Police and fire services need to look into a room before anyone enters it. We are buying a four-wheeled throwable camera robot for them under a public framework tender. An officer throws it through a door, over a wall or up a stairwell. It must then drive away whichever way up it comes to rest, and send back picture and sound from ahead and behind, in daylight and in darkness.

It travels in a vest pouch and is thrown with one hand. Floors are concrete, tile and rubble, often wet and dusty. Officers sometimes send it in carrying an accessory; it is not thrown with one.

The services already stock and charge flat-top 18650 lithium-ion cells (18.4 × 65 mm), and the robot must run on these. Their accessory brackets fasten with two M3 screws 30 mm apart. Station staff must be able to change cells and replace a damaged wheel with hand tools, without opening the sealed body.

Bids are compared on price once the limits below are met.

| Need | Target or limit |
|---|---|
| Quantity | 500 a year |
| Size over everything | 225 × 200 × 115 mm at most |
| Mass with cells | 1.6 kg at most |
| Fall on to concrete, any attitude | 6 m, still drives |
| Accessory carried while driving | 2 kg |
| Speed on a level floor, at nominal battery voltage | at least 1.5 m/s |
| Driving time on one charge | 2 h |
| Ground clearance, either way up | at least 20 mm |
| Control and picture reach, open ground | at least 100 m |
| Dust and splashes | IP54 |
| Price without the controller | 3,000 euros at most |

## Design

**1. What a 6 m fall asks**

The robot lands at √(2 × 9.81 × 6) = 10.8 m/s. At a design mass of 1,245 g it brings 1.245 × 9.81 × 6 = 73 J. Two landings set the loads so far. Flat on four wheels, I design each wheel mount for 2.5 kN vertically. Nose first, two wheels take everything, and each mount gets 5.1 kN along the body. Both peaks last about 2 ms and are estimates until a drop test.

**2. No right way up**

A flat body with a self-righting arm needs another motor and a joint that is exposed to the landing. A body thinner than its wheels needs neither, if it cannot stay on its side. I take 100 mm wheels and a body 46 mm over its plates, centred on the axles. The plate screws' heads stand 2.2 mm proud, so the least clearance is 50 − 25.2 = 24.8 mm both ways up. Axles 102 mm apart leave 2 mm between the tyres of one side and give a length of 202 mm.

**3. Steering without joints**

The two sides run at different speeds, so no steering joint has to survive a throw. Turning on the spot drags the tyres sideways, and this sets the torque. At the brief's limits, 1.6 + 2 kg puts 8.8 N on each wheel. With friction of 1, a track of 133 mm and the 102 mm wheelbase, each wheel needs 8.8 × 51/83.8 × 0.05 = 0.27 N m. Bearing drag adds about 0.02.

Two motors with belts would each have to give twice that. Four 22 mm brushed gearmotors, one in each axle, give 7.8 mN m/A × 1.6 A × 27 × 0.8 = 0.27 N m rated and, rounded down, 0.33 at the 2 A limit. At the design mass, with the accessory over the middle, the turn takes 0.26 N m with drag, within the rating. At the mass limit it takes 0.29, which is a short overload. At 325 rpm, about the free speed at 7.2 V, the robot does 1.7 m/s.

**4. Keeping the landing off the motor shaft**

A wheel on the 4 mm shaft is the cheap layout. But 2.5 kN only 5 mm from the shaft's bearing gives 12.5 N m on 6.3 mm³, about 2,000 MPa. So the wheel runs on a fixed 25 mm tube, and the gearmotor sits inside it.

- Tube and mounting block are one carrier. At the block's face the tube (25 outside, 22.1 inside, 597 mm³) sees 5,100 N × 25 mm / 597 = 214 MPa. 7075-T6 yields near 500; 6061-T6, at 275, would leave little. The corner there is drawn sharp, which raises the stress; it needs a radius, and the shell's seat room for it.
- The wheel turns on a flanged plastic bush. It sees 5,100 / (25 × 16.5) = 12 MPa on average. Thin ball bearings of this bore dent at roughly 0.85 kN.
- A 1 mm drive plate brings the torque from shaft to rim and can float, so it passes little of a landing load.

A wheel that strikes a kerb could still strip the gears through the torque path. A slip clutch sits between shaft and plate: 148 N on two faces at 6.2 mm radius with friction of 0.3 slips at 0.55 N m, above the motor's peak.

**5. Stopping in the tyre**

Sprung arms would need height that the thin body does not have. An air-filled tyre fails at the first nail. I fill a thin rubber tyre with expanded polypropylene, 18.6 mm deep. An estimated 13 mm of crush means 6,000/13 = 460 g on average; the 3 mm tread alone would mean 2,000 g. The rim's barrel is sunk 2.5 mm below the bead seats to gain depth.

**6. Skeleton and skin**

Each carrier has four 7 mm spigots that pass through the shells. Two 3 mm plates are screwed to them with M4 screws, metal to plate, so the plastic is not clamped between. Plates and carriers form the frame; polycarbonate shells, 2.5 mm thick, close it and support each tube in a thick seat.

Carbon-fibre plates would be stiffer. Phenolic laminate wins on price and does not screen the aerials. The same holds for the wheel discs, which are "carbon" in name and colour only.

**7. Cells that try to leave**

Two cells in series lie lengthwise between the front and rear motors. The motors leave 2 × (51 − 11) = 80 mm, and the bay is 76.3 mm outside. Moulded stops, not the contact leaves, take the cells' ends. In an upright landing the cells press on the hatch with an estimated 1.2 kN, so the hatch is milled aluminium with two M4 screws and two hooks. It opens from outside; the sealed body stays shut.

**8. Eyes, ears and radio**

Each end has a camera tilted 18° upward when its own side is up. The rear end is the front one turned over, so one mould each for bezel, pod and seal serves both, which helps the price. Infrared lamps sit in the bezels and the underside, and further lamps under the deck's windows. A microphone listens through a hole in the heat sink. The 868 MHz control aerial hangs at the tail, within the wheels' height; the 5.8 GHz video strip lies inside the plastic side wall. The 2 W transmitter heats a finned aluminium sink in the deck. Two M3 inserts, 30 mm apart, take the accessory brackets.

**9. Leads**

No cable crosses a turning joint. Each motor has one keyed plug for power and encoder, and each camera shares a plug with its lamps. Only a board-to-board connector and the control aerial's lead cross the seam.

**Bought**

Gearmotors, cameras, cells, bushes, circlips, disc springs, O-rings, aerials, transmitter, connectors and screws are stock types.

**Making, at 500 robots a year**

- Shells, bezels, pods, windows, payload cover, power button, rims, rim rings, hub caps: injection moulded, with draft on walls and bosses. The rim's bore is turned afterwards, as the bush needs a true seat.
- Tyres: pressed round a loose core between plates that part at the crown.
- Foam inserts: steam-fused in a two-plate mould.
- Plates and discs: routed from sheet, without a mould to pay for.
- Carriers: turned, milled and hard-anodised; one design fits all four corners.
- Hatch and heat sink: milled and anodised.
- Drive plates, pressure washers, gaskets, hatch pad and felt wipers: laser-cut.
- Cell contacts: laser-cut from spring-hard phosphor bronze, formed and nickel-plated.
- Clutch hubs: turned and broached.
- Nose seals: pressed in silicone.
- Circuit boards: etched and fitted with their parts.

**Assembly**

1. Build the wheels, clutches, drives and camera ends as units.
2. Fit contacts, battery board, lower lamps and control aerial in the bottom shell.
3. Lay the top shell on its back; fit seals, main board, heat sink, cameras and drives, and plug them in.
4. Plug in the control aerial's lead, lower the bottom shell on, then fit the bottom plate, corner screws and top plate, each plate over freshly sealed spigots.
5. From outside, slide on each wheel; add shim, circlip, clutch, four drive screws and hub cap. A wheel comes off in reverse.
6. Insert the cells, hook in the hatch and drive both ways up.

**Check against the brief**

- Size: met, 202 × 180 × 100 mm against 225 × 200 × 115.
- Mass: met at the 1,245 g design figure. Adding up estimated pieces gives about 1,410 g, still inside 1,600 g; weigh the first build.
- 6 m fall: missed in one attitude, and to be tested in the others. The loads are worked out at 1,245 g; at 1,410 g there is 13% more energy to absorb. Nose first, the mount takes 5,100 N × 21.6 mm = 110 N m about the middle of its seat, against an estimated 170. At 13 mm of crush the foam over the rim's flanges is nearly solid. A landing on one side's hub caps has no load yet: if they crush by the 8.5 mm they stand beyond the tyres, it averages 6,000/8.5 = 700 g, and caps, bushes and seats must be worked out for it. A strike on one wheel exactly through the centre of mass bottoms the foam, and this is the attitude missed. The foam must be deeper for it, on larger wheels geared lower for the turn. Their axles must move apart, and the brief's 225 mm ends this at 111 mm wheels (2 × 111 + 2 = 224 mm); whether that is deep enough needs a calculation.
- Resting on its side: missed. The hub caps' crests, 20 mm from the axles, keep it standing up to a tilt of arctan(20/90) = 13°, and the wheels cannot then drive it off. The caps must be domed to the middle; the 200 mm limit leaves 10 mm a side.
- 2 kg accessory: met for driving on the level, where the motors push with 4 × 0.27/0.05 = 22 N, far above the rolling drag of 35 N of weight. Turning on the spot stays within the motors' rating only at the design mass and with the load over the middle; the M3 inserts lie 42 mm ahead of it, so an accessory that does not reach back is to be tested.
- Speed: to be tested. 1.7 m/s is nearly unloaded at 7.2 V, which leaves 12% for the drop under load.
- Driving time: to be tested. 2 × 3.6 V × 3 Ah = 21.6 Wh, and with both cameras on, at 11 W, that would last only 1.96 h. The main board therefore cuts power to the camera not being watched, 0.6 W, which gives 21.6 / 10.4 = 2.08 h with new cells, less with aged ones. That is only 4% to spare on an assumed 10.4 W, so the draw must be measured; whether aged cells must also last 2 h is a question for the buyer.
- Clearance: met, 24.8 mm against 20.
- Reach: to be tested at 100 m, after a link budget with the aerials about 50 mm above the ground.
- IP54: missed. The nose seal has very little squeeze at the middle of the bezel's long edges and must be thicker along them, by an amount still to be worked out. The sixteen spigots pass through the shells with a 0.1 mm gap and only the plates over them, so sealant fills the gaps before the plates go on. The four carrier screws and four corner screws also pass through the top shell, and need a seal under their heads. The contacts' slots make the hatch's foam pad part of the seal. All of this is then to be tested.
- Brackets, cell change, wheel change: met, with M3 inserts 30 mm apart, and from outside with hex key, screwdriver and circlip pliers. A cell can go in reversed; the battery board then stays off.
- Contact with the cells: to be tested. The shortest cell that the bay takes can slide until it stands 65.6 − 64.8 = 0.8 mm behind the far stop, and a leaf that reached only 0.45 mm past the stops would lose it for a moment. The leaves reach 1.07 mm, which leaves 0.27 mm of spring, or 1 N at most. A cell against the near stop bends its leaf by the full 1.07 mm. At 3.7 N/mm that takes 4 N, and 4 N × 9.6 mm / 0.105 mm³ = 366 MPa, about 420 inside the tight fold. Spring-hard phosphor bronze yields above 500.
- Price: not costed; parts, moulds and labour must be added up against 3,000 euros before the bid. Laminate plates, shared end pieces, one carrier design and stock motors serve it.

The model below still lacks the larger, lower-geared wheels with deeper foam, the thicker nose seal, the screws' seals, the domed hub caps and the carriers' radius. All hold up its release, as each touches a need of the brief.

design.py (build123d, millimetres) builds the pieces and their assembly, and ends with product, the parts list, where each made piece names the folder of its shop programs. Its other words: bodies: what moves as one, the first standing still; joins: how the copies of a body hold; joints: a tree, each at 0 in the pose drawn; rolls: how it runs on the floor; cables: drawn only; order: each copy with the way it comes from, and how far; show: about six seconds of the product at work; along: threaded on before the wire is fixed; carries: the load of its use; yearly: how many are made in a year; spec: the ratings, loads, sizes and flows of such a product; drives: what moves each axis; tools: tool points with their payload. Part 1 of 3:

FILE: design.py
"""Sigyn a four-wheeled scout that is thrown, and drives either way up.

Body pieces are built about the middle of the body, the nose toward -y. The bottom shell, bottom plate, hatch
and rear camera are built the same way up as their upper twins and turned over about x.
Wheel and drive pieces are built along z, with z = 0 in the robot's middle plane.
"""
from functools import cache
from math import cos, radians, sin, tan

from build123d import *


# ---- Layout
TYRE_D, TYRE_W = 100, 30
AXLE_Z = TYRE_D / 2
AXLE_Y = 51  # half the wheelbase: 2 mm between the tyres of one side
TRACK = 133
SIDES = (1, -1)
DRAFT, LEAST_DRAFT = 0.75, 0.55  # degrees: on bosses and ribs; in seats and on long walls

# ---- Shells
BODY_L, BODY_W, NOSE_R = 163, 93, 20
NOSE_Y = BODY_L / 2 - NOSE_R
WALL = 2.5
ROOF = NOSE_R - WALL
SIDE_DRAFT, EDGE_ROUND = 2, 2.6
CORNER_R, CORNER_TOP_R = 15, 4.5  # in plan, at the seam and under the plate
AXLE_PAD, AXLE_PAD_R, AXLE_PAD_X = 34, 11, 48.4
GUARD_X, GUARD_W, GUARD_MID_W, GUARD_FLANK, GUARD_BLEND = 30, 3.6, 8.2, 20, 1
GUARD_CENTRE, GUARD_R = (60, 2.2), 20.8  # y, z and radius of the ribs' crest
DIMPLE_AT, DIMPLE, DIMPLE_DEEP = (21.7, 71.9), (6.6, 2.8), 0.7
CORNER_AT, CORNER_BORE, CORNER_SEAT, CORNER_DRAFT, CORNER_BLEND = (37.2, 70.6), 6.2, 5, 2.5, 1
TONGUE_IN, TONGUE_W, TONGUE_H, REBATE_H = 1.3, 1.1, 1.5, 2.3
SEAM_X = BODY_W / 2 - TONGUE_IN - TONGUE_W / 2  # the middle of the tongue: cords and O-rings seal in this one plane
CORD_D, CORD_STOP, CORD_TAIL = 1, 13.4, 5.6  # the cords end this far from an axle, pressed into its O-ring, and reach to the nose seals
CORD_L = 2 * (AXLE_Y - CORD_STOP)
DECK_Z, DECK_X, DECK_FRONT, DECK_R = 22.5, 26.7, -49, 7
NOTCH_Y, NOTCH_W, NOTCH_DEEP = -38.5, (8, 14), 2.2
LIGHTS = [(-18.3, -29), (0, -21), (18.3, -29)]
LIGHT_D, LIGHT_RIM = 11.1, 1.2
LIGHT_CONE, LIGHT_DEEP = (9.2, 5.4), 6
DECK_INSERTS = [(s * 15, -41.7) for s in SIDES]
BUTTON_AT, BUTTON_D, BUTTON_TOP, BUTTON_SCALLOP = (-24.9, -15.6), 4.5, 24, 5.6
BUTTON_FOOT, BUTTON_SQUEEZE, BUTTON_WEB = (10, 8, 2), 0.4, 0.7  # the foot's outside, bore and height; the web's height across its slope
BUTTON_ROOM, BUTTON_ROOF = 8.5, 18.6
SWITCH_H, SWITCH_GAP = 1.5, 0.7  # the gap closes to 0.3 as the foot is squeezed
AERIAL_AT, AERIAL_D, AERIAL_L = (-31.5, 76.8), 7.4, 21.8
AERIAL_STEM, AERIAL_ROOM, AERIAL_FLOOR = (4, 4.5), 8.4, 1.6
NEST_H, NEST_W, NEST_PLAY = 3, 1.5, 0.1  # the ribs round each drive's block
SEAT_Y = (AXLE_Y - 17, AXLE_Y + 14.5)  # the thick wall round each tube
INSERT_M2, INSERT_M3, INSERT_M4 = (2, 3, 3.2), (3, 5, 4), (4, 8.2, 5.6)  # thread, length and hole of the heat-set inserts

# ---- Carbon plates
PLATE_T, PLATE_X, PLATE_Y, PLATE_CHAMFER = 3, 45.4, 64, 0.7
PLATE_TOP = NOSE_R + PLATE_T
PLATE_BUMP = 1
OPENING, OPENING_R = (54.6, 99.6), 8
EAR_AT, EAR_HOLE = (39.4, 69.8), 5.3
SCREW_X, SCREW_PAIR, M4_CLEAR, M3_CLEAR = 37, 16, 4.5, 3.4
PLATE_SCREWS = [(s * SCREW_X, e * AXLE_Y + k * SCREW_PAIR / 2) for e in SIDES for s in SIDES for k in SIDES]
CARRIER_SCREWS = [(s * SCREW_X, e * AXLE_Y) for e in (-1, 1) for s in SIDES]  # they hold the drives while the body is open
CARRIER_BORE, CARRIER_SEAT = 5.4, 18.5  # their heads lie under the top plate

# ---- Heat sink and payload port
SINK_X, SINK_Y, SINK_TONGUE = 25.8, (5.3, 48.4), (13, 16.5)
SINK_Z = 18  # its underside
FIN_PITCH, SLOT_W, SLOT_DEEP = 3, 2, 2.5
SINK_SCREWS = [(s * 22.5, y) for y in (8.1, 43.6) for s in SIDES]
SINK_POCKET_D, M2_CLEAR = 5.4, 2.4
OPEN_REAR, OPEN_FRONT = SINK_Y[1] + 3, -3
SINK_SLOTS = [  # place in fin pitches from the middle, and the centres of both ends
    (0.5, 19.2, OPEN_REAR), (1.5, 19.2, OPEN_REAR), (2.5, 19.2, OPEN_REAR), (3.5, 16.2, OPEN_REAR), (4.5, OPEN_FRONT, OPEN_REAR),
    (5.5, 35.4, OPEN_REAR), (5.5, OPEN_FRONT, 28.6), (6.5, 35.4, 39.4), (6.5, 12.4, 28.6), (7.5, 25.8, 38.5), (7.5, 13, 15.3),
    (1.5, OPEN_FRONT, 5), (2.5, OPEN_FRONT, 5), (3.5, OPEN_FRONT, 6.8)]
MIC_AT = (17.5, 32)
SINK_HOLES = [MIC_AT, (-MIC_AT[0], MIC_AT[1]), *[(s * 22.5, 18.3) for s in SIDES]]
SINK_HOLE_D, SINK_BEVEL = 2, 0.2
SINK_M25 = [(0, 2.7), *[(s * 22.8, 22) for s in SIDES]]  # for the payload adapter
SINK_M2 = [(s * 9.9, 10.2) for s in SIDES]
PORT_Y, COVER, COVER_R, COVER_T = 12.3, (17.4, 9.8), 3, 1.4
PORT, PORT_R, PORT_BARB = (12, 6.4), 1.6, 0.4
NAIL_POCKET, NAIL_R = (5, 2.4), 1.6
LEDGE_Z, GASKET_T, GASKET_W = 17.2, 1.2, 3.2

# ---- Bezel, glass, camera and pod
TILT, LOOK_AT = 18, (0, -71.1, 5.65)  # the window's middle
LOOK = Plane(LOOK_AT, x_dir=(1, 0, 0), z_dir=(0, -cos(radians(TILT)), sin(radians(TILT))))
WINDOW, WINDOW_R = (32.8, 22.4), 3
BEZEL_X, BEZEL_LOW, BEZEL_TAPER, BEZEL_BLEND = 25.55, -14, 1.5, 0.4
SCOOP_DEEP, SCOOP_SIDE, SCOOP_CHIN = 12, 39, 35
LABEL, LABEL_R, LABEL_DROP, LABEL_OUT = (24.4, 5.2), 1.8, 15, 1.8
BEZEL_SCREWS = [(s * 21.1, z) for z in (16.2, -8.2) for s in SIDES]
BEZEL_SEAT, BEZEL_BORE = 3.2, 4.8
LAMPS, LAMP_PORT = [(s * 21.4, 5.6) for s in SIDES], 5
LAMP_Y = -69.2  # the lamps' flange
GLASS, GLASS_R, GLASS_T, GLASS_LIP = (36.2, 25.6), 4.5, 1.1, 1.1
BEZEL_BACK = LOOK.offset(-3)
POD_X, POD_Z, POD_WALL, POD_DEEP = 25.1, (-8, 17.45), 1.6, 4.5
POD_TONGUE_X, POD_TONGUE_Y, POD_TONGUE_Z = 28, (-66.6, -64.6), (-7, 4)
POD_BOSS, POD_BOSS_L, POD_EAR, POD_EAR_END = 4.6, 6.6, (2, 9), -47.3
NOSE_PLAY = 0.15  # beside a bezel
SEAL_T, SEAL_ROOM, SEAL_SQUEEZE, SEAL_W = 1, 0.8, 0.25, 2.3  # the nose seal: free and fitted thickness, and how far its rim stands into the shells
SEAL_TOP, SEAL_LAND = 17.9, 3.2  # its seat in the roof; the pod's hard stops round the upper screws
SEAL_FINGER, SEAL_FINGER_Y = (1.4, 6.4), -80.2
WIRE_HOLES, WIRE_HOLE_D = [(s * 11.5, 12) for s in SIDES], 3.4
LENS_D, LENS_L, LENS = 18, 4.2, LOOK.offset(-3.7)
CAMERA, CAMERA_SPAN, CAMERA_SCREWS = 19, (9, 21), (12, 18)  # 19 mm micro camera, from the lens's front
PILOT_D = 1.8  # for 2.2 mm thread-forming screws

# ---- Battery bay and boards
CELL_D, CELL_L, CELL_X = 18.4, 65, 9.6  # IEC 18650 with a flat top; the bay takes cans of 64.8 to 65.3
CELL_CAP, CELL_CRIMP = 8.4, 13  # the plus cap, and the bore of the crimp that stands level with it
CELL_Z = NOSE_R - CELL_D / 2
BAY, BAY_WALL, BAY_FLOOR = (38.6, 72.3), 2, NOSE_R - CELL_D - 0.2
SADDLE_Y = 20
BAY_RIB_Y, BAY_RIB_T, BAY_RIB_END = 36.8, 1.5, 12  # the ribs from the bay's corners: place, thickness at the top, and how far they end from the seam
STOP_X, STOP_W, STOP_TOP, STOP_SPAN = 4.7, 1.8, 17, 65.6  # the end stops on both sides of each leaf, and the room between them at the floor
MARK, MARK_Y, MARK_DEEP = (5, 1.2), 26, 0.3  # plus and minus in the floor
RIBBON_W, RIBBON_T = 10, 0.15
FINGER_HOLES, FINGER_D, FINGER_DEEP = [(s * 15.5, 0) for s in SIDES], 18, 11  # for lifting the cells out
HATCH, HATCH_R, HATCH_T, HATCH_RIM = (58, 86), 6, 2.3, (1.4, 3)  # the rim's width at the sides and at the ends
HATCH_X = 24
HATCH_Y = -20  # the screws take two thirds of the cells' blow, and the hooks one third
NAIL_NOTCH, FINGER_NOTCH_R = (12, 1.6, 0.9), 7  # in the hatch's lip and in the plate beside it
PAD_T = 1
HATCH_SCREWS = [(s * HATCH_X, HATCH_Y) for s in SIDES]
HOOK_X, HOOK_W, HOOK_L, HOOK_T = 17, 11, 3, 1.7
HOOK_PLAY, HOOK_ROOT, HOOK_LEAD_IN = 0.1, 0.3, 0.5
LOW_LAMPS, LOW_LAMP_Z = [(s * 22, 53) for s in SIDES], 16.5
CONTACT_T, CONTACT_W, CONTACT_TAB, CONTACT_R = 0.3, 7, 2.6, 0.6
CONTACT_Y = 35.9  # its back
CONTACT_BENDS, CONTACT_FLATS = (90, 78, 42), (24.7, 0.5, 9, 1.3)  # from the solder tab to the tip; the free leaf reaches 1.07 past the stops
CONTACT_TOP, CONTACT_TAB_L = 6.4, 7.8
BATTERY_BOARD, BATTERY_BOARD_T, BATTERY_BOARD_Z = (28, 77), 1, 4.4
BATTERY_SCREWS = [(0, s * 27) for s in SIDES]
PEG_AT, PEG_D, PEG_HOLE, PEG_TOP = (7, 18.5), 3, 3.4, 7  # it stands above the solder tabs, so the battery board goes on one way only
MAIN_BOARD, MAIN_BOARD_T, MAIN_BOARD_Z, BOARD_R = (80, 76), 1.6, 12.2, 3
MAIN_TOP = MAIN_BOARD_Z + MAIN_BOARD_T
MAIN_CORNERS = [(s * 35.5, e * 33) for e in SIDES for s in SIDES]
MAIN_MIDDLES, MAIN_RIB = [(s * 19.5, 1) for s in SIDES], 1.4  # they halve the board's bow in a landing; a rib ties each to its side wall
MAIN_SCREWS = MAIN_CORNERS + MAIN_MIDDLES
BOARD_HOLE, TAB_HOLE = 2.4, (3, 0.8)
VIDEO_AT, VIDEO = (0, 28), (23, 16, 3)
STACK_AT, STACK_WAYS, STACK_PITCH, STACK_BASE, STACK_SOCKET_H = (0, 0), 6, 2.54, 2.5, 3.5  # 2 x 6 board-to-board connector
MOTOR_SOCKETS = [(s * 30.5, e * 21) for e in (-1, 1) for s in SIDES]
MOTOR_SOCKET, CAMERA_SOCKET, LAMP_SOCKET = (16, 5, 6.6), (13.2, 4.2, 4), (5.7, 4.2, 4)  # surface-mounted JST PH 6, GH 8 and GH 2
LAMP_SOCKET_Y = 11
STRIP, STRIP_Z = (30, 7, 0.3), 7  # video aerial

# ---- Drive, along the axle from the middle plane
TUBE_D = 25
# The journal is turned to 24.78 and grows to 24.81 in anodising; the rim closes the bush to 24.96, which leaves 0.15 of play.
JOURNAL_D, RIM_BORE = 24.78, 27.95
BLOCK_Z, BLOCK_D, BLOCK_W = (32.5, 41.5), 47, 25.4
SPIGOT_D = 7  # round each plate screw: it passes through the shell, so that the plate is screwed to metal
ORING_Z, ORING_CORD = SEAM_X, 1.5
COLLAR_D, COLLAR_L = 31, 2.4
BUSH_OD, BUSH_L, BUSH_FLANGE, BUSH_FLANGE_T, BUSH_LEAD_IN, BUSH_Z = 28, 16.5, 35, 1.5, 1.2, 55  # flanged plain bush 25 x 28
BUSH_END = BUSH_Z + BUSH_L
WIPER_T, SHIM_D, SHIM_T, END_PLAY = 1, 35, 0.5, 0.2
CLIP_T, CLIP_GROOVE, CLIP_SLOT, CLIP_EDGE = 1.2, 23.9, 1.3, 1.7  # DIN 471 25 x 1.2
CLIP_B, CLIP_LUG, CLIP_GAP, CLIP_HOLE = 3, (4, 4.4), 4.2, 2
CLIP_Z = BUSH_END + END_PLAY + SHIM_T
TUBE_END = CLIP_Z + CLIP_SLOT + CLIP_EDGE
MOTOR_FACE, MOTOR_WALL = 67, 2.5
MOTOR_D, GEARBOX_L, MOTOR_L, ENCODER_L = 22, 18, 32, 2.5
MOTOR_PILOT, MOTOR_PCD, MOTOR_THREAD, MOTOR_FIT = (12, 2), 17, (2.5, 4), 0.1
SHAFT_D, SHAFT_FLAT, SHAFT_L, M25_CLEAR = 4, 3.5, 11, 2.9
DRIVE_PLATE_Z = TUBE_END + 0.3
# The clutch is built from its flange, which lies outermost, toward the motor.
CLUTCH_D, STEM_D, STEM_FLAT, STEM_PITCH = 16, 8, 3.3, 0.75  # M8 x 0.75
CLUTCH_FLANGE, CLUTCH_L = 1.8, 7.6
FRICTION_T, DRIVE_PLATE_T, PRESSURE_T, SPRING_H, NUT_T = 0.5, 1, 0.8, 0.56, 2
CLUTCH_Z = DRIVE_PLATE_Z + DRIVE_PLATE_T + FRICTION_T + CLUTCH_FLANGE
PRESSURE_Z = CLUTCH_FLANGE + 2 * FRICTION_T + DRIVE_PLATE_T
NUT_Z = PRESSURE_Z + PRESSURE_T + SPRING_H
DRIVE_HUB_D, DRIVE_ARM_W = 20, 6

# ---- Wheel
WHEEL_Z = TRACK / 2
SHOULDER_R, MOUTH_R = 13, 32.8
CROWN_SEAM = (0.4, 0.1)  # width and height of the fine ridge round the tread
LUGS, LUG_W, GROOVE_R, LUG_NOTCH_W, LUG_BRIDGE, LUG_BLEND = 18, 8.4, 47, 4.6, 9.6, 0.7
TYRE_WALL, BEAD_T, BEAD_GAP, BEAD_SQUEEZE = 1.5, 2, 17, 0.3
BEAD_R, RIM_WALL, FLANGE_T = 29.4, 1.5, 1.5
BARREL_R, BARREL_WALL = 26.9, 2.3  # a well between the bead seats, which deepens the foam
BEAD_Z = (WHEEL_Z - BEAD_GAP / 2 - BEAD_T, WHEEL_Z + BEAD_GAP / 2 + BEAD_T)  # outer faces of both beads
RIM_TOP, RIM_WEB, RIM_BOSS = BEAD_Z[1] + FLANGE_T, 1.9, 4.5
RIM_RIBS, RIM_RIB, RIM_ROOT = 16, 1.6, 0.8  # count, thickness at the web and radius at both ends
WELL_W = 2 * (DRIVE_PLATE_Z - RIM_WEB - WHEEL_Z)
DISC_D, DISC_T, DISC_PCD, DISC_SCREWS = 52, 2, 46, 8
DISC_BORE = COLLAR_D + 0.6
DISC_Z = BUSH_Z - WIPER_T - DISC_T
SLEEVE_R, CLIP_ROOM_R = BUSH_OD / 2 + 2.2, SHIM_D / 2 + 0.3
CAP_R, CAP_RIBS, CAP_RIB_T, CAP_TOP = 32.6, 12, 2, 90
CAP_EYE, CAP_POCKET_R, CAP_EDGE_R = (13.6, 81.2), (15.4, 25.8), (28.2, 31.7)
CAP_RING, CAP_BROW, CAP_EDGE_FLOOR = 83, 85.4, 81.4
CAP_TERRACE, CAP_CORNER, CAP_BLEND = (23.4, 82), 1.2, 0.6  # the terrace: radius and height of the step in each pocket
CAP_FLOOR, CAP_PROP_R = 80, (CLIP_ROOM_R + 0.1, CLIP_ROOM_R + RIM_WEB)
STUDS, STUD_PCD, STUD_D, STUD_BARB = 4, 44.2, 3.6, 0.45
STUD_ANGLE = 13.5  # between two of the rim's ribs
RIM_CLOCK, TYRE_CLOCK = (20, 33, 20, 33), (6, 13, 6, 13)


def outline(*corners):
    """A flat figure through (u, v) corners; a third number rounds that corner."""
    with BuildSketch() as figure:
        Polygon(*[c[:2] for c in corners], align=None)
        for u, v, *radius in corners:
            if radius:
                fillet(figure.vertices().sort_by_distance((u, v, 0))[0], radius[0])
    return figure.sketch


def both_sides(*corners):
    """The same, symmetric about v, from the corners of its right half."""
    return outline(*corners, *[(-c[0], *c[1:]) for c in reversed(corners)])


def grown(figure, by):
    with BuildSketch() as larger:
        add(figure)
        offset(amount=by)
    return larger.sketch


def posts(places, d, start, end, mode=Mode.ADD, plane=Plane.XY, draft=DRAFT):
    """Drafted bosses or cored holes: d across at start, narrowing toward end."""
    with BuildSketch(plane.offset(start)) as rounds:
        with Locations(*places):
            Circle(d / 2)
    extrude(rounds.sketch, amount=end - start, taper=draft, mode=mode)


def insert_holes(places, insert, z, spare, draft=LEAST_DRAFT):
    """Holes for heat-set inserts, which melt into them, from height z; spare is the room under each, and its sign their direction."""
    _, length, hole = insert
    way = 1 if spare > 0 else -1
    posts(places, hole + 0.6 * length * tan(radians(draft)), z, z + way * length + spare, Mode.SUBTRACT, draft=draft)


def y_on(plane, z):
    """Where a plane that leans with the camera crosses height z."""
    return plane.origin.Y + (z - plane.origin.Z) * tan(radians(TILT))


# ---------------------------------------------------------------- Shells

@cache
def hull(inset=0.0):
    """The body above the seam, set in from its skin: round noses, drafted sides and blended corners."""
    with BuildPart() as part:
        for angle in range(0, 91, 10):
            rise, reach = sin(radians(angle)), cos(radians(angle))
            z = (NOSE_R - inset) * rise
            x = BODY_W / 2 - inset - z * tan(radians(SIDE_DRAFT)) - (EDGE_ROUND - 0.7 * inset) * (angle / 90) ** 5
            with BuildSketch(Plane.XY.offset(z)):
                RectangleRounded(2 * x, 2 * (NOSE_Y + (NOSE_R - inset) * reach), CORNER_TOP_R + (CORNER_R - CORNER_TOP_R) * reach**2 - inset)
        loft()
    return part.part


def seam_band(inset, width):
    """A band that follows the seam."""
    with BuildSketch() as band:
        RectangleRounded(BODY_W - 2 * inset, BODY_L - 2 * inset, CORNER_R - inset)
        RectangleRounded(BODY_W - 2 * (inset + width), BODY_L - 2 * (inset + width), CORNER_R - inset - width, mode=Mode.SUBTRACT)
    return band.sketch


def nose_gap(height):
    """The section of the gap that a bezel fills."""
    lean = tan(radians(BEZEL_TAPER))
    return Plane.XZ * both_sides((BEZEL_X + NOSE_PLAY + 3 * lean, -3), (BEZEL_X + NOSE_PLAY - height * lean, height))


@cache
def shell_openings():
    """What passes through either shell at the seam: a bezel high at one end and low at the other, and the four axles with their O-rings."""
    groove_r, groove_w = TUBE_D / 2 + 0.8 * ORING_CORD, 1.35 * ORING_CORD
    seat = outline((BLOCK_Z[1], 0), (AXLE_PAD_X + 1, 0), *[(x, TUBE_D / 2 + 0.1) for x in (AXLE_PAD_X + 1, ORING_Z + groove_w / 2)],
                   (ORING_Z + groove_w / 2 - 0.1, groove_r), (ORING_Z - groove_w / 2 + 0.1, groove_r), *[(x, TUBE_D / 2 + 0.1) for x in (ORING_Z - groove_w / 2, BLOCK_Z[1])])
    with BuildPart() as part:
        for y in (AXLE_Y, -AXLE_Y):
            revolve(Pos(0, y) * seat, Axis((0, y, 0), (1, 0, 0)))
        mirror(about=Plane.YZ)
        extrude(Pos(0, -PLATE_Y + 0.1) * nose_gap(PLATE_TOP), amount=NOSE_R)
        extrude(Pos(0, PLATE_Y + NOSE_R) * nose_gap(0.1 - BEZEL_LOW), amount=NOSE_R)
    return part.part


def guard(width):
    """A rib that runs from the plate's edge down over the rear nose and fades into it."""
    y, z = GUARD_CENTRE
    flank = 4 * tan(radians(GUARD_FLANK))
    with BuildPart() as rib:
        revolve(Pos(0, y, z) * both_sides((width / 2 + flank, GUARD_R - 4), (width / 2, GUARD_R, 0.6)), Axis((0, y, z), (1, 0, 0)), 85)
        split(bisect_by=Plane((0, PLATE_Y + 0.3, NOSE_R), z_dir=(0, 1, -0.1)))
    return rib.part


def drive_nest():
    """Ribs under the roof that lead one drive's block in, and the seat in the side wall on which its tube bears when the wheel is struck."""
    inner, outer, side = BLOCK_Z[0] - NEST_PLAY - NEST_W, BLOCK_Z[1] + NEST_PLAY, BODY_W / 2
    near, (first, last) = AXLE_Y - BLOCK_W / 2 - NEST_PLAY - NEST_W, SEAT_Y
    with BuildPart() as nest:
        extrude(Pos(Z=ROOF + 0.5) * outline((inner, near), (side, near), (side, NOSE_Y), (inner, NOSE_Y)), amount=NEST_H + 0.5, dir=(0, 0, -1), taper=DRAFT)
        extrude(outline((outer, first), (side, first), (side, last), (outer, last)), amount=NOSE_R, taper=-LEAST_DRAFT)
        add(hull(WALL / 2), mode=Mode.INTERSECT)
    return nest.part


def drive_room():
    """The pocket for one drive's block."""
    with BuildSketch() as plan:
        with Locations((sum(BLOCK_Z) / 2, AXLE_Y)):
            Rectangle(BLOCK_Z[1] - BLOCK_Z[0] + 2 * NEST_PLAY, BLOCK_W + 2 * NEST_PLAY)
    with BuildPart() as room:
        extrude(Pos(Z=ROOF) * plan.sketch, amount=-ROOF, taper=-LEAST_DRAFT)
    return room.part


@cache
def half_shell():
    """What both shells share: skin, axle pads, guard ribs, the pods' guides, the drives' nests and the plate screws' holes."""
    with BuildPart() as guides:
        front, back = POD_TONGUE_Y
        with BuildSketch():
            add(outline((BEZEL_X - 1, back + 1.9), (BEZEL_X - 1, -BODY_L / 2), (BEZEL_X + 1.7, -BODY_L / 2), (BEZEL_X + 1.7, front - 1.7), (POD_TONGUE_X + 1.9, front - 1.7), (POD_TONGUE_X + 1.9, back + 1.9)))
        extrude(amount=NOSE_R, taper=-LEAST_DRAFT)
        mirror(about=Plane.XZ)
        for way, z in zip(SIDES, POD_TONGUE_Z):  # the slots end short of the nose seal
            with BuildSketch():
                with Locations((BEZEL_X, -way * (front + back) / 2)):
                    Rectangle(2 * (POD_TONGUE_X + 0.3 - BEZEL_X), back - front + 0.3)
            extrude(amount=abs(z) + 0.2, taper=LEAST_DRAFT, mode=Mode.SUBTRACT)
        mirror(about=Plane.YZ)
        extrude(nose_gap(PLATE_TOP), amount=BODY_L, both=True, mode=Mode.SUBTRACT)
        add(hull(WALL / 2), mode=Mode.INTERSECT)
    with BuildPart() as nests:
        add(drive_nest())
        mirror(about=Plane.YZ)
        mirror(about=Plane.XZ)
    with BuildPart() as rooms:
        add(drive_room())
        mirror(about=Plane.YZ)
        mirror(about=Plane.XZ)
    with BuildPart() as pads:
        with BuildSketch(Plane.YZ.offset(BLOCK_Z[1])):
            with Locations((AXLE_Y, 0), (-AXLE_Y, 0)):
                RectangleRounded(AXLE_PAD + 2.4, AXLE_PAD + 2.4, AXLE_PAD_R)
        extrude(amount=AXLE_PAD_X - BLOCK_Z[1], taper=10)
        split(bisect_by=Plane((AXLE_PAD_X, 0, 0), z_dir=(-1, 0, -tan(radians(SIDE_DRAFT)))))
        fillet([e for f in pads.faces().filter_by(lambda f: f.normal_at().X > 0.99) for e in f.edges()], 1.2)
        split(bisect_by=Plane.XY)
        mirror(about=Plane.YZ)
    with BuildPart() as shell:
        add(hull())
        add(pads.part)
        add([guard(GUARD_MID_W), *[Rot(0, 0, turn) * Pos(s * GUARD_X, 0) * guard(GUARD_W) for turn in (0, 180) for s in SIDES]])
        fillet([e for e in shell.edges(Select.NEW) if abs(e.center().Y) > PLATE_Y + 1], GUARD_BLEND)
        add(hull(WALL), mode=Mode.SUBTRACT)
        add([guides.part, nests.part])
        add(rooms.part, mode=Mode.SUBTRACT)
        for s in SIDES:
            with BuildPart(mode=Mode.SUBTRACT):
                with BuildSketch(Plane.XY.offset(NOSE_R)):
                    with Locations((s * DIMPLE_AT[0], DIMPLE_AT[1])):
                        RectangleRounded(*DIMPLE, 0.9)
                extrude(amount=-NOSE_R / 2, taper=1)
                posts([(NOSE_Y, 0)], 2 * (NOSE_R - DIMPLE_DEEP), -BODY_W / 2, BODY_W / 2, Mode.SUBTRACT, Plane.YZ, 0)
        posts(BEZEL_SCREWS[:2], POD_BOSS + 0.3, PLATE_Y + 0.5, PLATE_Y - POD_BOSS_L - 0.3, Mode.SUBTRACT, Plane.XZ, 0)  # room for the pod's upper bosses
        extrude(Pos(0, y_on(BEZEL_BACK.offset(-SEAL_ROOM), SEAL_TOP)) * nose_gap(SEAL_TOP), amount=2 * SEAL_T, mode=Mode.SUBTRACT)  # the nose seal's seat
        posts(PLATE_SCREWS, SPIGOT_D + 2 * NEST_PLAY, NOSE_R, ROOF, Mode.SUBTRACT, draft=-LEAST_DRAFT)
    return shell.part


def corner_places():
    return [(s * CORNER_AT[0], e * CORNER_AT[1]) for e in SIDES for s in SIDES]


def corner_bosses(d, draft=DRAFT):
    """Four bosses that stand on the seam, each tied to its corner by a rib."""
    with BuildPart() as bosses:
        with BuildSketch():
            with Locations(CORNER_AT):
                Circle(d / 2)
                Rectangle(2 * WALL + 2, 1.2, rotation=40, align=(Align.MIN, Align.CENTER))
        extrude(amount=NOSE_R, taper=-draft)
        mirror(about=Plane.YZ)
        mirror(about=Plane.XZ)
        add(hull(WALL / 4), mode=Mode.INTERSECT)
    return bosses.part


def sink_outline():
    return both_sides((SINK_TONGUE[0], 0, 3), (SINK_TONGUE[1], SINK_Y[0], 3), (SINK_X, SINK_Y[0], 3.5), (SINK_X, SINK_Y[1], 6))


def sink_window():
    """The opening under the heat sink, for the transmitter, the microphone and the payload socket."""
    x, y = (PORT[0] / 2 + 1, 17.2, MIC_AT[0] + 3.7), (PORT_Y - 4.5, 14.5, 28, 38)  # the sink's open holes stay outside its gasket
    return both_sides((x[0], y[0], 2), (x[0], y[1], 3.5), (x[1], y[1], 3), (x[1], y[2] - 3.5, 4), (x[2], y[2] + 1.5, 3), (x[2], y[3], 3))


def deck_outline():
    gap = 1.2
    return both_sides((DECK_X, DECK_FRONT, DECK_R), (DECK_X, SINK_Y[0] - gap, 3.5), (SINK_TONGUE[1] + gap / 2, SINK_Y[0] - gap, 2.6), (SINK_TONGUE[0] + gap / 2, -gap, 4))


def deck_notch():
    return both_sides((NOTCH_W[1] / 2 + 0.3, DECK_FRONT - 1), (NOTCH_W[0] / 2, NOTCH_Y, 2))


def make_top_shell():
    with BuildPart() as deck:
        extrude(Pos(Z=NOSE_R - 1) * deck_outline(), amount=DECK_Z - NOSE_R + 1, taper=2)
        fillet(deck.edges().group_by(Axis.Z)[-1], 1.2)
        extrude(Pos(Z=DECK_Z) * deck_notch(), amount=-NOTCH_DEEP, taper=12, mode=Mode.SUBTRACT)
        fillet(deck.edges(Select.NEW), 0.5)
        posts([BUTTON_AT], BUTTON_SCALLOP, NOSE_R, DECK_Z, Mode.SUBTRACT, draft=-8)
        fillet(deck.edges(Select.NEW).filter_by(lambda e: e.center().Z > NOSE_R + 0.1), 0.5)
    with BuildSketch(Plane.XY.offset(ROOF - 1)) as under_deck:
        add(grown(deck_outline(), -WALL))
        add(grown(deck_notch(), 2), mode=Mode.SUBTRACT)
    with BuildPart() as aerial_boss:
        posts([AERIAL_AT], AERIAL_ROOM, REBATE_H, NOSE_R, draft=-DRAFT)
        add(hull(WALL / 3), mode=Mode.INTERSECT)
    with BuildPart() as aerial_socket:  # with a way for its lead
        with BuildSketch():
            with Locations(AERIAL_AT):
                Circle(AERIAL_STEM[0] / 2 + 0.08)
                Rectangle(2.8, 7, align=(Align.CENTER, Align.MAX))
        extrude(amount=NOSE_R, taper=LEAST_DRAFT)
        add(hull(0.8 * WALL), mode=Mode.INTERSECT)
    with BuildPart() as board_ribs:
        with BuildSketch(Plane.XY.offset(MAIN_TOP + 0.4)):
            with Locations(MAIN_MIDDLES[0]):
                Rectangle(BODY_W / 2 - WALL - MAIN_MIDDLES[0][0], MAIN_RIB, align=(Align.MIN, Align.CENTER))
        extrude(amount=ROOF - MAIN_TOP, taper=-DRAFT)
        with BuildSketch(Plane.XY.offset(ROOF)):
            with Locations(MAIN_MIDDLES[0]):
                Rectangle(DECK_X - WALL / 2 - MAIN_MIDDLES[0][0], MAIN_RIB + 0.2, align=(Align.MIN, Align.CENTER))
        extrude(amount=DECK_Z - WALL - ROOF + 0.5, taper=-DRAFT)
        mirror(about=Plane.YZ)
    with BuildPart() as shell:
        add(half_shell())
        add(deck.part)
        extrude(under_deck.sketch, amount=DECK_Z - WALL - ROOF + 1, mode=Mode.SUBTRACT)
        # Well for the heat sink, with a ledge for its gasket and bosses for its screws
        extrude(Pos(Z=ROOF + 0.5) * grown(sink_outline(), 2), amount=-WALL)
        extrude(Pos(Z=NOSE_R) * grown(sink_outline(), 0.3), amount=LEDGE_Z - NOSE_R, mode=Mode.SUBTRACT)
        extrude(Pos(Z=LEDGE_Z) * sink_window(), amount=-WALL, mode=Mode.SUBTRACT)
        posts(SINK_SCREWS, 2 * INSERT_M2[2], SINK_Z, MAIN_TOP + 0.1)
        insert_holes(SINK_SCREWS, INSERT_M2, SINK_Z, -0.1)
        # Deck: light windows, payload inserts, power button
        posts(LIGHTS, LIGHT_D + 0.2, DECK_Z, DECK_Z - LIGHT_RIM, Mode.SUBTRACT, draft=0)
        posts(LIGHTS, LIGHT_CONE[0] + 0.2, DECK_Z, ROOF, Mode.SUBTRACT, draft=0)
        posts(DECK_INSERTS, 7.4, DECK_Z - 1, DECK_Z - 7)
        insert_holes(DECK_INSERTS, INSERT_M3, DECK_Z, -0.4)
        foot = MAIN_TOP + BUTTON_FOOT[2] - BUTTON_SQUEEZE
        posts([BUTTON_AT], BUTTON_ROOM + 3, NOSE_R, foot)  # presses the button's foot to the main board
        posts([BUTTON_AT], BUTTON_ROOM, foot, BUTTON_ROOF, Mode.SUBTRACT)
        posts([BUTTON_AT], BUTTON_D + 0.5, BUTTON_ROOF, NOSE_R, Mode.SUBTRACT, draft=0)
        # Main board's bosses
        add(board_ribs.part)
        posts(MAIN_CORNERS, 5, ROOF + 0.5, MAIN_TOP)
        posts(MAIN_MIDDLES, 5, DECK_Z - WALL + 0.5, MAIN_TOP)
        posts(MAIN_SCREWS, PILOT_D, MAIN_TOP, NOSE_R - 1.2, Mode.SUBTRACT, draft=0)
        # Corner screws, the aerial's socket and the seam's rebate
        add([corner_bosses(CORNER_BORE + 2.6, CORNER_DRAFT), aerial_boss.part])
        posts(corner_places(), CORNER_BORE, CORNER_SEAT, PLATE_TOP, Mode.SUBTRACT, draft=-CORNER_DRAFT)
        fillet(shell.edges(Select.NEW), CORNER_BLEND)
        posts(corner_places(), M3_CLEAR, 0, CORNER_SEAT, Mode.SUBTRACT)
        add(aerial_socket.part, mode=Mode.SUBTRACT)
        extrude(seam_band(TONGUE_IN - 0.1, 1.7), amount=REBATE_H, mode=Mode.SUBTRACT)
        add(shell_openings(), mode=Mode.SUBTRACT)
        posts(CARRIER_SCREWS, CARRIER_BORE, NOSE_R, CARRIER_SEAT, Mode.SUBTRACT)
        posts(CARRIER_SCREWS, M25_CLEAR, CARRIER_SEAT, ROOF - 1, Mode.SUBTRACT, draft=0)
    return shell.part


def aerial_recess(more=0.0):
    """The plan of the recess in the bottom shell in which the aerial hangs."""
    with BuildSketch() as plan:
        with Locations((AERIAL_AT[0], -AERIAL_AT[1] - AERIAL_ROOM / 2)):
            SlotCenterToCenter(AERIAL_ROOM, AERIAL_ROOM + 2 * more, rotation=90)
    return plan.sketch


def hook_places():
    return [(s * HOOK_X, HATCH[1] / 2) for s in SIDES]


def contact_places():
    return [(s * CELL_X, e * CONTACT_Y) for e in SIDES for s in SIDES]


def cell_stops():
    """Ribs that take both cells' ends in a landing, so that no leaf is pressed flat or let go."""
    face, end = STOP_SPAN / 2, BAY[1] / 2 + 1
    with BuildPart() as stops:
        with BuildSketch(Plane.XY.offset(BAY_FLOOR)):
            with Locations(*[(s * CELL_X, e * (face + end) / 2) for s in SIDES for e in SIDES]):
                with GridLocations(2 * STOP_X, 0, 2, 1):
                    Rectangle(STOP_W, end - face)
        extrude(amount=STOP_TOP - BAY_FLOOR, taper=LEAST_DRAFT)
        chamfer(stops.edges().group_by(Axis.Z)[-1].filter_by(lambda e: abs(e.center().Y) < face + 1), 1.5)
    return stops.part


def bay_ribs():
    """They carry the bay's end walls on to the tubes' seats, and take the cells' blow when the robot lands on its back."""
    top, corner, seat = BAY_FLOOR - BAY_WALL, BAY[0] / 2 + BAY_WALL, BLOCK_Z[1] + 1
    with BuildPart() as ribs:
        with BuildSketch(Plane.XY.offset(top)):
            with Locations((0, BAY_RIB_Y)):
                Rectangle(2 * seat, BAY_RIB_T)
        extrude(amount=ROOF + 0.5 - top, taper=-LEAST_DRAFT)
        extrude(Plane.XZ * both_sides((corner, top), (seat, BAY_RIB_END), (seat, NOSE_R)), amount=AXLE_Y, both=True, mode=Mode.INTERSECT)
        mirror(about=Plane.XZ)
    return ribs.part


def make_bottom_shell():
    floor = BAY_FLOOR - BAY_WALL
    with BuildPart() as recess_wall:
        extrude(aerial_recess(1.4), amount=NOSE_R, taper=-DRAFT)
        add(hull(WALL / 3), mode=Mode.INTERSECT)
    with BuildPart() as saddles:
        with BuildSketch(Plane.XY.offset(BAY_FLOOR)):
            with Locations((0, SADDLE_Y), (0, -SADDLE_Y)):
                Rectangle(BAY[0] + 1, 1.4)
        extrude(amount=6, taper=DRAFT)
        posts([(s * CELL_X, CELL_Z) for s in SIDES], CELL_D, -CELL_L / 2, CELL_L / 2, Mode.SUBTRACT, Plane.XZ, 0)
    with BuildPart() as shell:
        add(half_shell())
        # Battery bay, open to the outside
        with BuildSketch(Plane.XY.offset(ROOF + 0.5)):
            RectangleRounded(BAY[0] + 2 * BAY_WALL, BAY[1] + 2 * BAY_WALL, 2 + BAY_WALL)
        extrude(amount=floor - ROOF - 0.5, taper=DRAFT)
        posts(HATCH_SCREWS, 2 * INSERT_M4[2] - 0.6, ROOF + 0.5, NOSE_R - INSERT_M4[1] - WALL)
        posts(FINGER_HOLES, FINGER_D + 2 * BAY_WALL, ROOF + 0.5, NOSE_R - FINGER_DEEP - BAY_WALL)
        add(bay_ribs())
        with BuildSketch(Plane.XY.offset(ROOF + 0.5)):
            with Locations(*[(x, y - 0.8) for x, y in hook_places()]):
                RectangleRounded(HOOK_W + 4, 2 * HOOK_L + 6, 1)
        extrude(amount=-WALL)
        with BuildSketch(Plane.XY.offset(NOSE_R)):
            RectangleRounded(*BAY, 2)
        extrude(amount=BAY_FLOOR - NOSE_R, taper=DRAFT, mode=Mode.SUBTRACT)
        posts(FINGER_HOLES, FINGER_D, NOSE_R, NOSE_R - FINGER_DEEP, Mode.SUBTRACT)
        with BuildSketch(Plane.XY.offset(NOSE_R)):
            with Locations(*[(x, y - 0.6) for x, y in hook_places()]):
                RectangleRounded(HOOK_W + 0.8, 2 * HOOK_L + 2.4, 0.8)
        extrude(amount=-HOOK_T - 1.1, mode=Mode.SUBTRACT)
        add([saddles.part, cell_stops()])
        with BuildSketch(Plane.XY.offset(BAY_FLOOR)):  # which way each cell lies
            with Locations(*[(s * CELL_X, e * MARK_Y) for s in SIDES for e in SIDES]):
                Rectangle(*MARK)
            with Locations(*[(s * CELL_X, s * MARK_Y) for s in SIDES]):
                Rectangle(*MARK, rotation=90)
        extrude(amount=-MARK_DEEP, mode=Mode.SUBTRACT)
        insert_holes(HATCH_SCREWS, INSERT_M4, NOSE_R, -0.8, draft=0)
        with BuildSketch(Plane.XY.offset(BAY_FLOOR)):
            with Locations(*[(x, y - 0.5 * y / CONTACT_Y) for x, y in contact_places()]):
                Rectangle(CONTACT_TAB + 0.2, 1)
        extrude(amount=-BAY_WALL, mode=Mode.SUBTRACT)
        posts(BATTERY_SCREWS, 4.8, floor, -BATTERY_BOARD_Z)
        posts(BATTERY_SCREWS, 4.4, BAY_FLOOR, BAY_FLOOR + 1.6)
        posts(BATTERY_SCREWS, PILOT_D, -BATTERY_BOARD_Z, BAY_FLOOR, Mode.SUBTRACT, draft=0)
        posts([(PEG_AT[0], -PEG_AT[1])], PEG_D, floor + 0.5, -PEG_TOP)
        # Seats of the lower lamps
        posts(LOW_LAMPS, 6, ROOF + 0.5, LOW_LAMP_Z + 1, draft=0)
        posts(LOW_LAMPS, 3.1, LOW_LAMP_Z, NOSE_R, Mode.SUBTRACT, draft=0)
        # Corner bosses, the aerial's recess and the seam's tongue
        add(corner_bosses(7.2))
        add(recess_wall.part)
        extrude(Pos(Z=AERIAL_FLOOR) * aerial_recess(), amount=PLATE_TOP, taper=-DRAFT, mode=Mode.SUBTRACT)
        posts([(AERIAL_AT[0], -AERIAL_AT[1])], AERIAL_STEM[0] + 0.1, 0, AERIAL_FLOOR, Mode.SUBTRACT, draft=0)  # its stem is potted in this hole
        insert_holes(corner_places(), INSERT_M3, 0, 0.2)
        posts(corner_places(), 3.6, 0, 13, Mode.SUBTRACT)
        extrude(seam_band(TONGUE_IN, TONGUE_W), amount=-TONGUE_H)
        add(shell_openings(), mode=Mode.SUBTRACT)
    return shell.part


# ---------------------------------------------------------------- Plates, heat sink and deck fittings

def plate_end(way):
    """The corners of a plate's plain end, which swells in front of its screws."""
    inner = SCREW_X - 6
    return [(inner, way * PLATE_Y, 12), (SCREW_X, way * (PLATE_Y + PLATE_BUMP + 0.3), 12), (PLATE_X, way * (PLATE_Y - 0.5), 3)]


def top_plate_outline():
    ear_r = PLATE_X - EAR_AT[0]
    with BuildSketch() as plan:
        add(both_sides(*plate_end(-1), (PLATE_X, EAR_AT[1]), (PLATE_X - 2 * ear_r, EAR_AT[1]), (PLATE_X - 2 * ear_r, PLATE_Y, 2)))
        with Locations(*[(s * EAR_AT[0], EAR_AT[1]) for s in SIDES]):
            Circle(ear_r)
    return plan.sketch


def bottom_plate_outline():
    return both_sides(*plate_end(-1), *plate_end(1)[::-1])


def make_top_plate():
    with BuildPart() as plate:
        with BuildSketch():
            add(top_plate_outline())
            RectangleRounded(*OPENING, OPENING_R, mode=Mode.SUBTRACT)
            with Locations(*[(s * EAR_AT[0], EAR_AT[1]) for s in SIDES]):
                Circle(EAR_HOLE / 2, mode=Mode.SUBTRACT)  # eyes over the rear corner screws
        extrude(amount=PLATE_T)
        chamfer(plate.edges().group_by(Axis.Z)[-1], PLATE_CHAMFER)
        with Locations(*PLATE_SCREWS):
            Hole(M4_CLEAR / 2)
    return plate.part


def make_bottom_plate():
    with BuildPart() as plate:
        with BuildSketch() as plan:
            add(bottom_plate_outline())
            RectangleRounded(HATCH[0] + 0.6, HATCH[1] + 0.6, HATCH_R + 0.3, mode=Mode.SUBTRACT)
            with Locations((0, -HATCH[1] / 2)):
                Circle(FINGER_NOTCH_R, mode=Mode.SUBTRACT)
            fillet(plan.vertices().sort_by_distance((0, -HATCH[1] / 2, 0))[:2], 2)
        extrude(amount=PLATE_T)
        chamfer(plate.edges().group_by(Axis.Z)[-1], PLATE_CHAMFER)
        with Locations(*PLATE_SCREWS, *LOW_LAMPS):
            Hole(M4_CLEAR / 2)
    return plate.part


def cover_outline(gap=0.0):
    """The payload cover, waisted beside the two small threads."""
    x, y = COVER[0] / 2 + gap, COVER[1] / 2 + gap
    waist = x - 1
    return Pos(0, PORT_Y) * both_sides((waist, -y, 2), (waist, -0.6, 2), (x, 1, 2), (x, y, COVER_R))


def port_outline(more=0.0):
    with BuildSketch() as port:
        with Locations((0, PORT_Y)):
            RectangleRounded(PORT[0] + 2 * more, PORT[1] + 2 * more, PORT_R + more)
    return port.sketch


def sink_pocket(x, y):
    """Room for a screw's head, open toward the sink's corner."""
    with BuildSketch() as pocket:
        with Locations(Location((x, y), 45 if x * (y - MIC_AT[1]) > 0 else -45)):
            with Locations((3 if x > 0 else -3, 0)):
                SlotCenterToCenter(6, SINK_POCKET_D)
    return pocket.sketch


def make_heat_sink():
    height = DECK_Z - SINK_Z
    with BuildPart() as sink:
        extrude(sink_outline(), amount=height)
        with BuildSketch(Plane.XY.offset(height)):
            for place, start, end in SINK_SLOTS:
                with Locations(*[(s * place * FIN_PITCH, (start + end) / 2) for s in SIDES]):
                    SlotCenterToCenter(end - start, SLOT_W, rotation=90)
            add([sink_pocket(*at) for at in SINK_SCREWS])
        extrude(amount=-SLOT_DEEP, mode=Mode.SUBTRACT)
        with BuildSketch(Plane.XY.offset(height)):
            add(cover_outline(0.1))
            with Locations((0, PORT_Y - COVER[1] / 2)):
                RectangleRounded(NAIL_POCKET[0], 2 * NAIL_POCKET[1], NAIL_R)
        extrude(amount=-COVER_T, mode=Mode.SUBTRACT)
        extrude(port_outline(), amount=height, mode=Mode.SUBTRACT)
        with Locations(*SINK_SCREWS):
            Hole(M2_CLEAR / 2)
        for places, d in ((SINK_HOLES, SINK_HOLE_D), (SINK_M25, 2.5), (SINK_M2, 2)):
            with Locations(*[(*at, height) for at in places]):
                CounterSinkHole(d / 2, d / 2 + SINK_BEVEL, counter_sink_angle=90)
    return sink.part


def make_sink_gasket():  # self-adhesive
    with BuildPart() as gasket:
        with BuildSketch():
            add(grown(sink_window(), GASKET_W))
            add(sink_window(), mode=Mode.SUBTRACT)
        extrude(amount=GASKET_T)
    return gasket.part


def make_payload_cover():
    neck = DECK_Z - COVER_T - SINK_Z
    with BuildPart() as cover:
        extrude(cover_outline(), amount=COVER_T + 0.2)
        fillet(cover.edges().group_by(Axis.Z)[-1], 0.5)
        # A hollow plug that seals in the port, with a barb under the sink
        extrude(port_outline(0.2), amount=-neck)
        extrude(Pos(Z=-neck) * port_outline(0.2 + PORT_BARB), amount=-1.4, taper=30)
        extrude(port_outline(-1), amount=-2 * neck, mode=Mode.SUBTRACT)
    return cover.part


def make_light_window():
    mouth = -LIGHT_RIM - LIGHT_DEEP  # 0.7 above its lamp
    with BuildPart() as window:
        revolve(Plane.XZ * outline((0, 0), (LIGHT_D / 2, 0, 0.3), (LIGHT_D / 2, -LIGHT_RIM), (LIGHT_CONE[0] / 2, -LIGHT_RIM),
                                   (LIGHT_CONE[1] / 2, mouth), (1.8, mouth), (1.5, mouth + 4.4), (0, mouth + 4.1)))  # collimator
    return window.part


def make_power_button():
    """A key on a conical web. Its foot stands round the switch and seals between board and shell."""
    r, outer, bore, root = BUTTON_D / 2, BUTTON_FOOT[0] / 2, BUTTON_FOOT[1] / 2, BUTTON_ROOM / 2
    foot, stem = MAIN_TOP + BUTTON_FOOT[2], MAIN_TOP + SWITCH_H + SWITCH_GAP
    neck = foot + root - r
    with BuildPart() as button:
        revolve(Plane.XZ * outline((0, BUTTON_TOP), (r, BUTTON_TOP, 0.6), (r, neck), (root, foot), (outer, foot), (outer, MAIN_TOP), (bore, MAIN_TOP),
                                   (bore, foot + root - bore - BUTTON_WEB), (r, neck - BUTTON_WEB), (1.6, neck - BUTTON_WEB), (1.3, stem), (0, stem)))
    return button.part


# ---------------------------------------------------------------- Camera ends

def seat_y(z):
    return y_on(BEZEL_BACK, z) - BEZEL_SEAT

def glass_bed():
    with BuildPart() as bed:
        with BuildSketch(LOOK.offset(-GLASS_LIP)):
            with Locations((0, -0.3)):
                RectangleRounded(GLASS[0] + 0.5, GLASS[1] + 0.8, GLASS_R)
        extrude(amount=2 * GLASS_LIP, dir=(0, 1, 0))
    return bed.part


def seal_fingers(more=0.0):
    """The nose seal's two fingers, which lie across the seam from its frame to the cords' ends; with more, their grooves in the bezel."""
    with BuildPart() as fingers:
        with BuildSketch(Plane.XZ.offset(PLATE_Y)):
            with Locations((BEZEL_X + NOSE_PLAY + SEAL_SQUEEZE + 0.05 - SEAL_FINGER[0] / 2, 0)):
                Rectangle(SEAL_FINGER[0], SEAL_FINGER[1] + 2 * more)
        extrude(amount=more - SEAL_FINGER_Y - PLATE_Y, taper=LEAST_DRAFT)
        mirror(about=Plane.YZ)
    return fingers.part


def make_bezel():
    lean = tan(radians(BEZEL_TAPER))
    half_w, half_h = WINDOW[0] / 2 + 0.7, WINDOW[1] / 2 + 0.4
    with BuildPart() as bezel:
        face = both_sides((BEZEL_X + BEZEL_LOW * lean, BEZEL_LOW), (BEZEL_X, 0), (BEZEL_X - PLATE_TOP * lean, PLATE_TOP))
        extrude(Plane.XZ.offset(PLATE_Y) * face, amount=NOSE_R, taper=LEAST_DRAFT)
        with Locations((0, -NOSE_Y)):
            Cylinder(NOSE_R, BODY_W, rotation=(0, 90, 0), mode=Mode.INTERSECT)
        split(bisect_by=BEZEL_BACK)
        # The scoop that clears the camera's view, and the flat for the name below it
        for out in (0, SCOOP_DEEP):
            x, chin = half_w + out * tan(radians(SCOOP_SIDE)), half_h + out * tan(radians(SCOOP_CHIN))
            with BuildSketch(LOOK.offset(out)):
                add(both_sides((x, -chin, WINDOW_R + 0.6 + out / 2), (x, NOSE_R)))
        loft(mode=Mode.SUBTRACT)
        fillet(bezel.edges(Select.NEW).filter_by(lambda e: LOOK.to_local_coords(e.center()).Z > 0.2), BEZEL_BLEND)
        for out in (0, 4):
            with BuildSketch(LOOK.offset(LABEL_OUT + out)):
                with Locations((0, -LABEL_DROP)):
                    RectangleRounded(LABEL[0] + 1 + 1.6 * out, LABEL[1] + out, LABEL_R + out / 2)
        loft(mode=Mode.SUBTRACT)
        with BuildSketch(LOOK.offset(0.01)):
            RectangleRounded(*WINDOW, WINDOW_R)
        extrude(amount=2 * GLASS_LIP, dir=(0, 1, 0), mode=Mode.SUBTRACT)
        fillet(bezel.edges(Select.NEW), BEZEL_BLEND)
        add(glass_bed(), mode=Mode.SUBTRACT)
        for x, z in BEZEL_SCREWS:
            posts([(x, z)], BEZEL_BORE, -seat_y(z), BODY_L / 2, Mode.SUBTRACT, Plane.XZ, -DRAFT)
        posts(BEZEL_SCREWS, M2_CLEAR, PLATE_Y - 1, BODY_L / 2, Mode.SUBTRACT, Plane.XZ, 0)
        posts(LAMPS, LAMP_PORT, 3.8 - LAMP_Y, BODY_L / 2, Mode.SUBTRACT, Plane.XZ, -DRAFT)
        fillet(bezel.edges(Select.NEW), BEZEL_BLEND)
        posts(LAMPS, 3.1, -LAMP_Y, BODY_L / 2, Mode.SUBTRACT, Plane.XZ, 0)
        posts(LAMPS, 3.9, PLATE_Y, 1 - LAMP_Y, Mode.SUBTRACT, Plane.XZ, 0)
        with BuildSketch(Plane.XZ.offset(PLATE_Y + 4)):  # the cheeks are cored from behind
            with Locations(*[(x + 0.6 * (1 if x > 0 else -1), -1.2) for x, z in LAMPS]):
                RectangleRounded(3, 5.4, 1)
        extrude(amount=7, taper=2, mode=Mode.SUBTRACT)
        add(seal_fingers(0.1), mode=Mode.SUBTRACT)
    return bezel.part


def make_glass():
    with BuildPart() as glass:
        with BuildSketch():
            RectangleRounded(*GLASS, GLASS_R)
        extrude(amount=GLASS_T)
    return glass.part


def make_glass_gasket():
    with BuildPart() as gasket:
        with BuildSketch():
            RectangleRounded(*GLASS, GLASS_R)
            RectangleRounded(*WINDOW, WINDOW_R, mode=Mode.SUBTRACT)
        extrude(amount=GASKET_T)
    return gasket.part


def pod_lands(more=0.0):
    """What stands through the nose seal: the pod's well and chin, and a stop round each upper screw."""
    x, low = BEZEL_X + NOSE_PLAY + SEAL_SQUEEZE - SEAL_W + more, BEZEL_LOW - SEAL_SQUEEZE + SEAL_W - more
    with BuildSketch(Plane.XZ.offset(PLATE_Y - 2 * SEAL_T)) as lands:
        add(both_sides((x - 0.2, low, 1), (x - 0.2, POD_Z[1] - POD_WALL - 0.3 + more, 1)))
        with Locations(*BEZEL_SCREWS[:2]):
            Circle(SEAL_LAND / 2 + more)
    return lands.sketch


def make_nose_seal():
    """A frame that the bezel's screws squeeze against the pod, and whose rim presses on both shells."""
    x, low, top, lean = BEZEL_X + NOSE_PLAY + SEAL_SQUEEZE, BEZEL_LOW - 0.1 - SEAL_SQUEEZE, SEAL_TOP + SEAL_SQUEEZE, tan(radians(BEZEL_TAPER))
    with BuildPart() as bezel_side:
        with Locations((0, -PLATE_Y)):
            Box(BODY_W, NOSE_R, 2 * PLATE_TOP, align=(Align.CENTER, Align.MAX, Align.CENTER))
        split(bisect_by=BEZEL_BACK)
    with BuildPart() as seal:
        with BuildSketch(Plane.XZ.offset(PLATE_Y - 2 * SEAL_T)):
            add(both_sides((x + low * lean, low), (x, 0), (x - top * lean, top)))
            with Locations(*BEZEL_SCREWS[:2]):
                Circle(POD_BOSS / 2 + 0.15 + SEAL_SQUEEZE)
        extrude(amount=NOSE_R)
        extrude(pod_lands(0.05), amount=NOSE_R, mode=Mode.SUBTRACT)
        add(bezel_side.part, mode=Mode.SUBTRACT)
        add(seal_fingers())
        split(bisect_by=BEZEL_BACK.offset(-SEAL_T))
    return seal.part


def pod_well():
    """The dark room behind the glass."""
    with BuildPart() as well:
        with BuildSketch(Plane.XZ.offset(-y_on(BEZEL_BACK, BEZEL_LOW))):
            with Locations((0, sum(POD_Z) / 2)):
                RectangleRounded(2 * (POD_X - POD_WALL + 0.2), POD_Z[1] - POD_Z[0] - 2 * POD_WALL, 2)
        extrude(amount=-NOSE_R, taper=LEAST_DRAFT)
        split(bisect_by=BEZEL_BACK.offset(-POD_DEEP))
    return well.part


def camera_screw_places():
    return [LENS.offset(-back).origin for back in CAMERA_SCREWS]


def make_camera_pod(drilled=True):
    front = Plane.XZ.offset(-y_on(BEZEL_BACK, BEZEL_LOW))
    floor = BEZEL_BACK.offset(-POD_DEEP - POD_WALL)
    lens_z = LENS.offset(-POD_DEEP).origin.Z
    with BuildPart() as chin:
        extrude(front * both_sides((POD_X, BEZEL_LOW, 1), (POD_X, POD_Z[0] + 1)), amount=-NOSE_R / 2)
        split(bisect_by=BEZEL_BACK.offset(-POD_WALL - SEAL_ROOM))
    with BuildPart() as rebate:  # for the nose seal
        with BuildSketch(BEZEL_BACK):
            Rectangle(2 * POD_X + 1, BODY_W)
        extrude(amount=-SEAL_ROOM)
        extrude(pod_lands(), amount=NOSE_R, mode=Mode.SUBTRACT)
    with BuildPart() as ears:
        with BuildSketch(Plane.XZ.offset(PLATE_Y + 1)):
            with Locations(*[(s * (CAMERA + POD_EAR[0]) / 2, 0) for s in SIDES]):
                Rectangle(POD_EAR[0], POD_EAR[1])
        extrude(amount=-PLATE_Y - 1 - POD_EAR_END, taper=LEAST_DRAFT)
        split(bisect_by=floor.offset(0.5), keep=Keep.BOTTOM)
    with BuildPart() as pod:
        with BuildSketch(front):
            with Locations((0, sum(POD_Z) / 2)):
                RectangleRounded(2 * POD_X, POD_Z[1] - POD_Z[0], 1.2)
        extrude(amount=-NOSE_R, taper=LEAST_DRAFT)
        split(bisect_by=floor)
        add(chin.part)
        extrude(Plane.XZ.offset(-POD_TONGUE_Y[1]) * both_sides(*[(POD_TONGUE_X, z, 1) for z in POD_TONGUE_Z]), amount=POD_TONGUE_Y[1] - POD_TONGUE_Y[0])
        add(pod_well(), mode=Mode.SUBTRACT)
        add(ears.part)
        for x, z in BEZEL_SCREWS:
            y = -y_on(BEZEL_BACK, z)
            posts([(x, z)], POD_BOSS, y + 1, y - POD_BOSS_L, plane=Plane.XZ)
            posts([(x, z)], PILOT_D + 0.08, y + 1, y - POD_BOSS_L + 1.1, Mode.SUBTRACT, Plane.XZ, LEAST_DRAFT)
        split(bisect_by=BEZEL_BACK, keep=Keep.BOTTOM)
        add(rebate.part, mode=Mode.SUBTRACT)
        posts([(0, lens_z)], LENS_D + 0.6, PLATE_Y + 3, PLATE_Y - 8, Mode.SUBTRACT, Plane.XZ, 0)
        posts(WIRE_HOLES, WIRE_HOLE_D, PLATE_Y, PLATE_Y - 8, Mode.SUBTRACT, Plane.XZ, 0)
        if drilled:
            posts([(at.Y, at.Z) for at in camera_screw_places()], M2_CLEAR, -CAMERA, CAMERA, Mode.SUBTRACT, Plane.YZ, 0)
    return pod.part


def make_camera():
    r = LENS_D / 2
    with BuildPart() as camera:
        revolve(Plane.XZ * outline((0, -1.2), (r - 2.6, -1.2), (r - 2.2, 0), (r - 1.4, 0), (r - 1.3, -0.7), (r, -0.7, 0.3), (r, -LENS_L), (r - 2, -LENS_L), (r - 2, -CAMERA_SPAN[0]), (0, -CAMERA_SPAN[0])))
        with BuildSketch(Plane.XY.offset(-CAMERA_SPAN[0])):
            RectangleRounded(CAMERA, CAMERA, 2)
        extrude(amount=CAMERA_SPAN[0] - CAMERA_SPAN[1])
        for s in SIDES:
            posts([(0, -back) for back in CAMERA_SCREWS], 2, s * CAMERA / 2, s * (CAMERA / 2 - 3), Mode.SUBTRACT, Plane.YZ, 0)
    return camera.part


def make_camera_lens():
    r = LENS_D / 2 - 2.65
    with BuildPart() as lens:
        with BuildSketch(Plane.XZ):
            with BuildLine():
                Polyline((0, 0.3), (0, -1.2), (r, -1.2))
                TangentArc((0, 0.3), (r, -1.2), tangent=(1, 0))
            make_face()
        revolve()
    return lens.part


def make_lamp():
    """A 3 mm leaded LED."""
    with BuildPart() as lamp:
        revolve(Plane.XZ * outline((0, 0), (1.9, 0), (1.9, 1), (1.5, 1), (1.5, 5.16, 1.4), (0, 5.16)))
        with BuildSketch():
            with GridLocations(2.5, 0, 2, 1):
                Rectangle(0.5, 0.5)
        extrude(amount=-4)
    return lamp.part
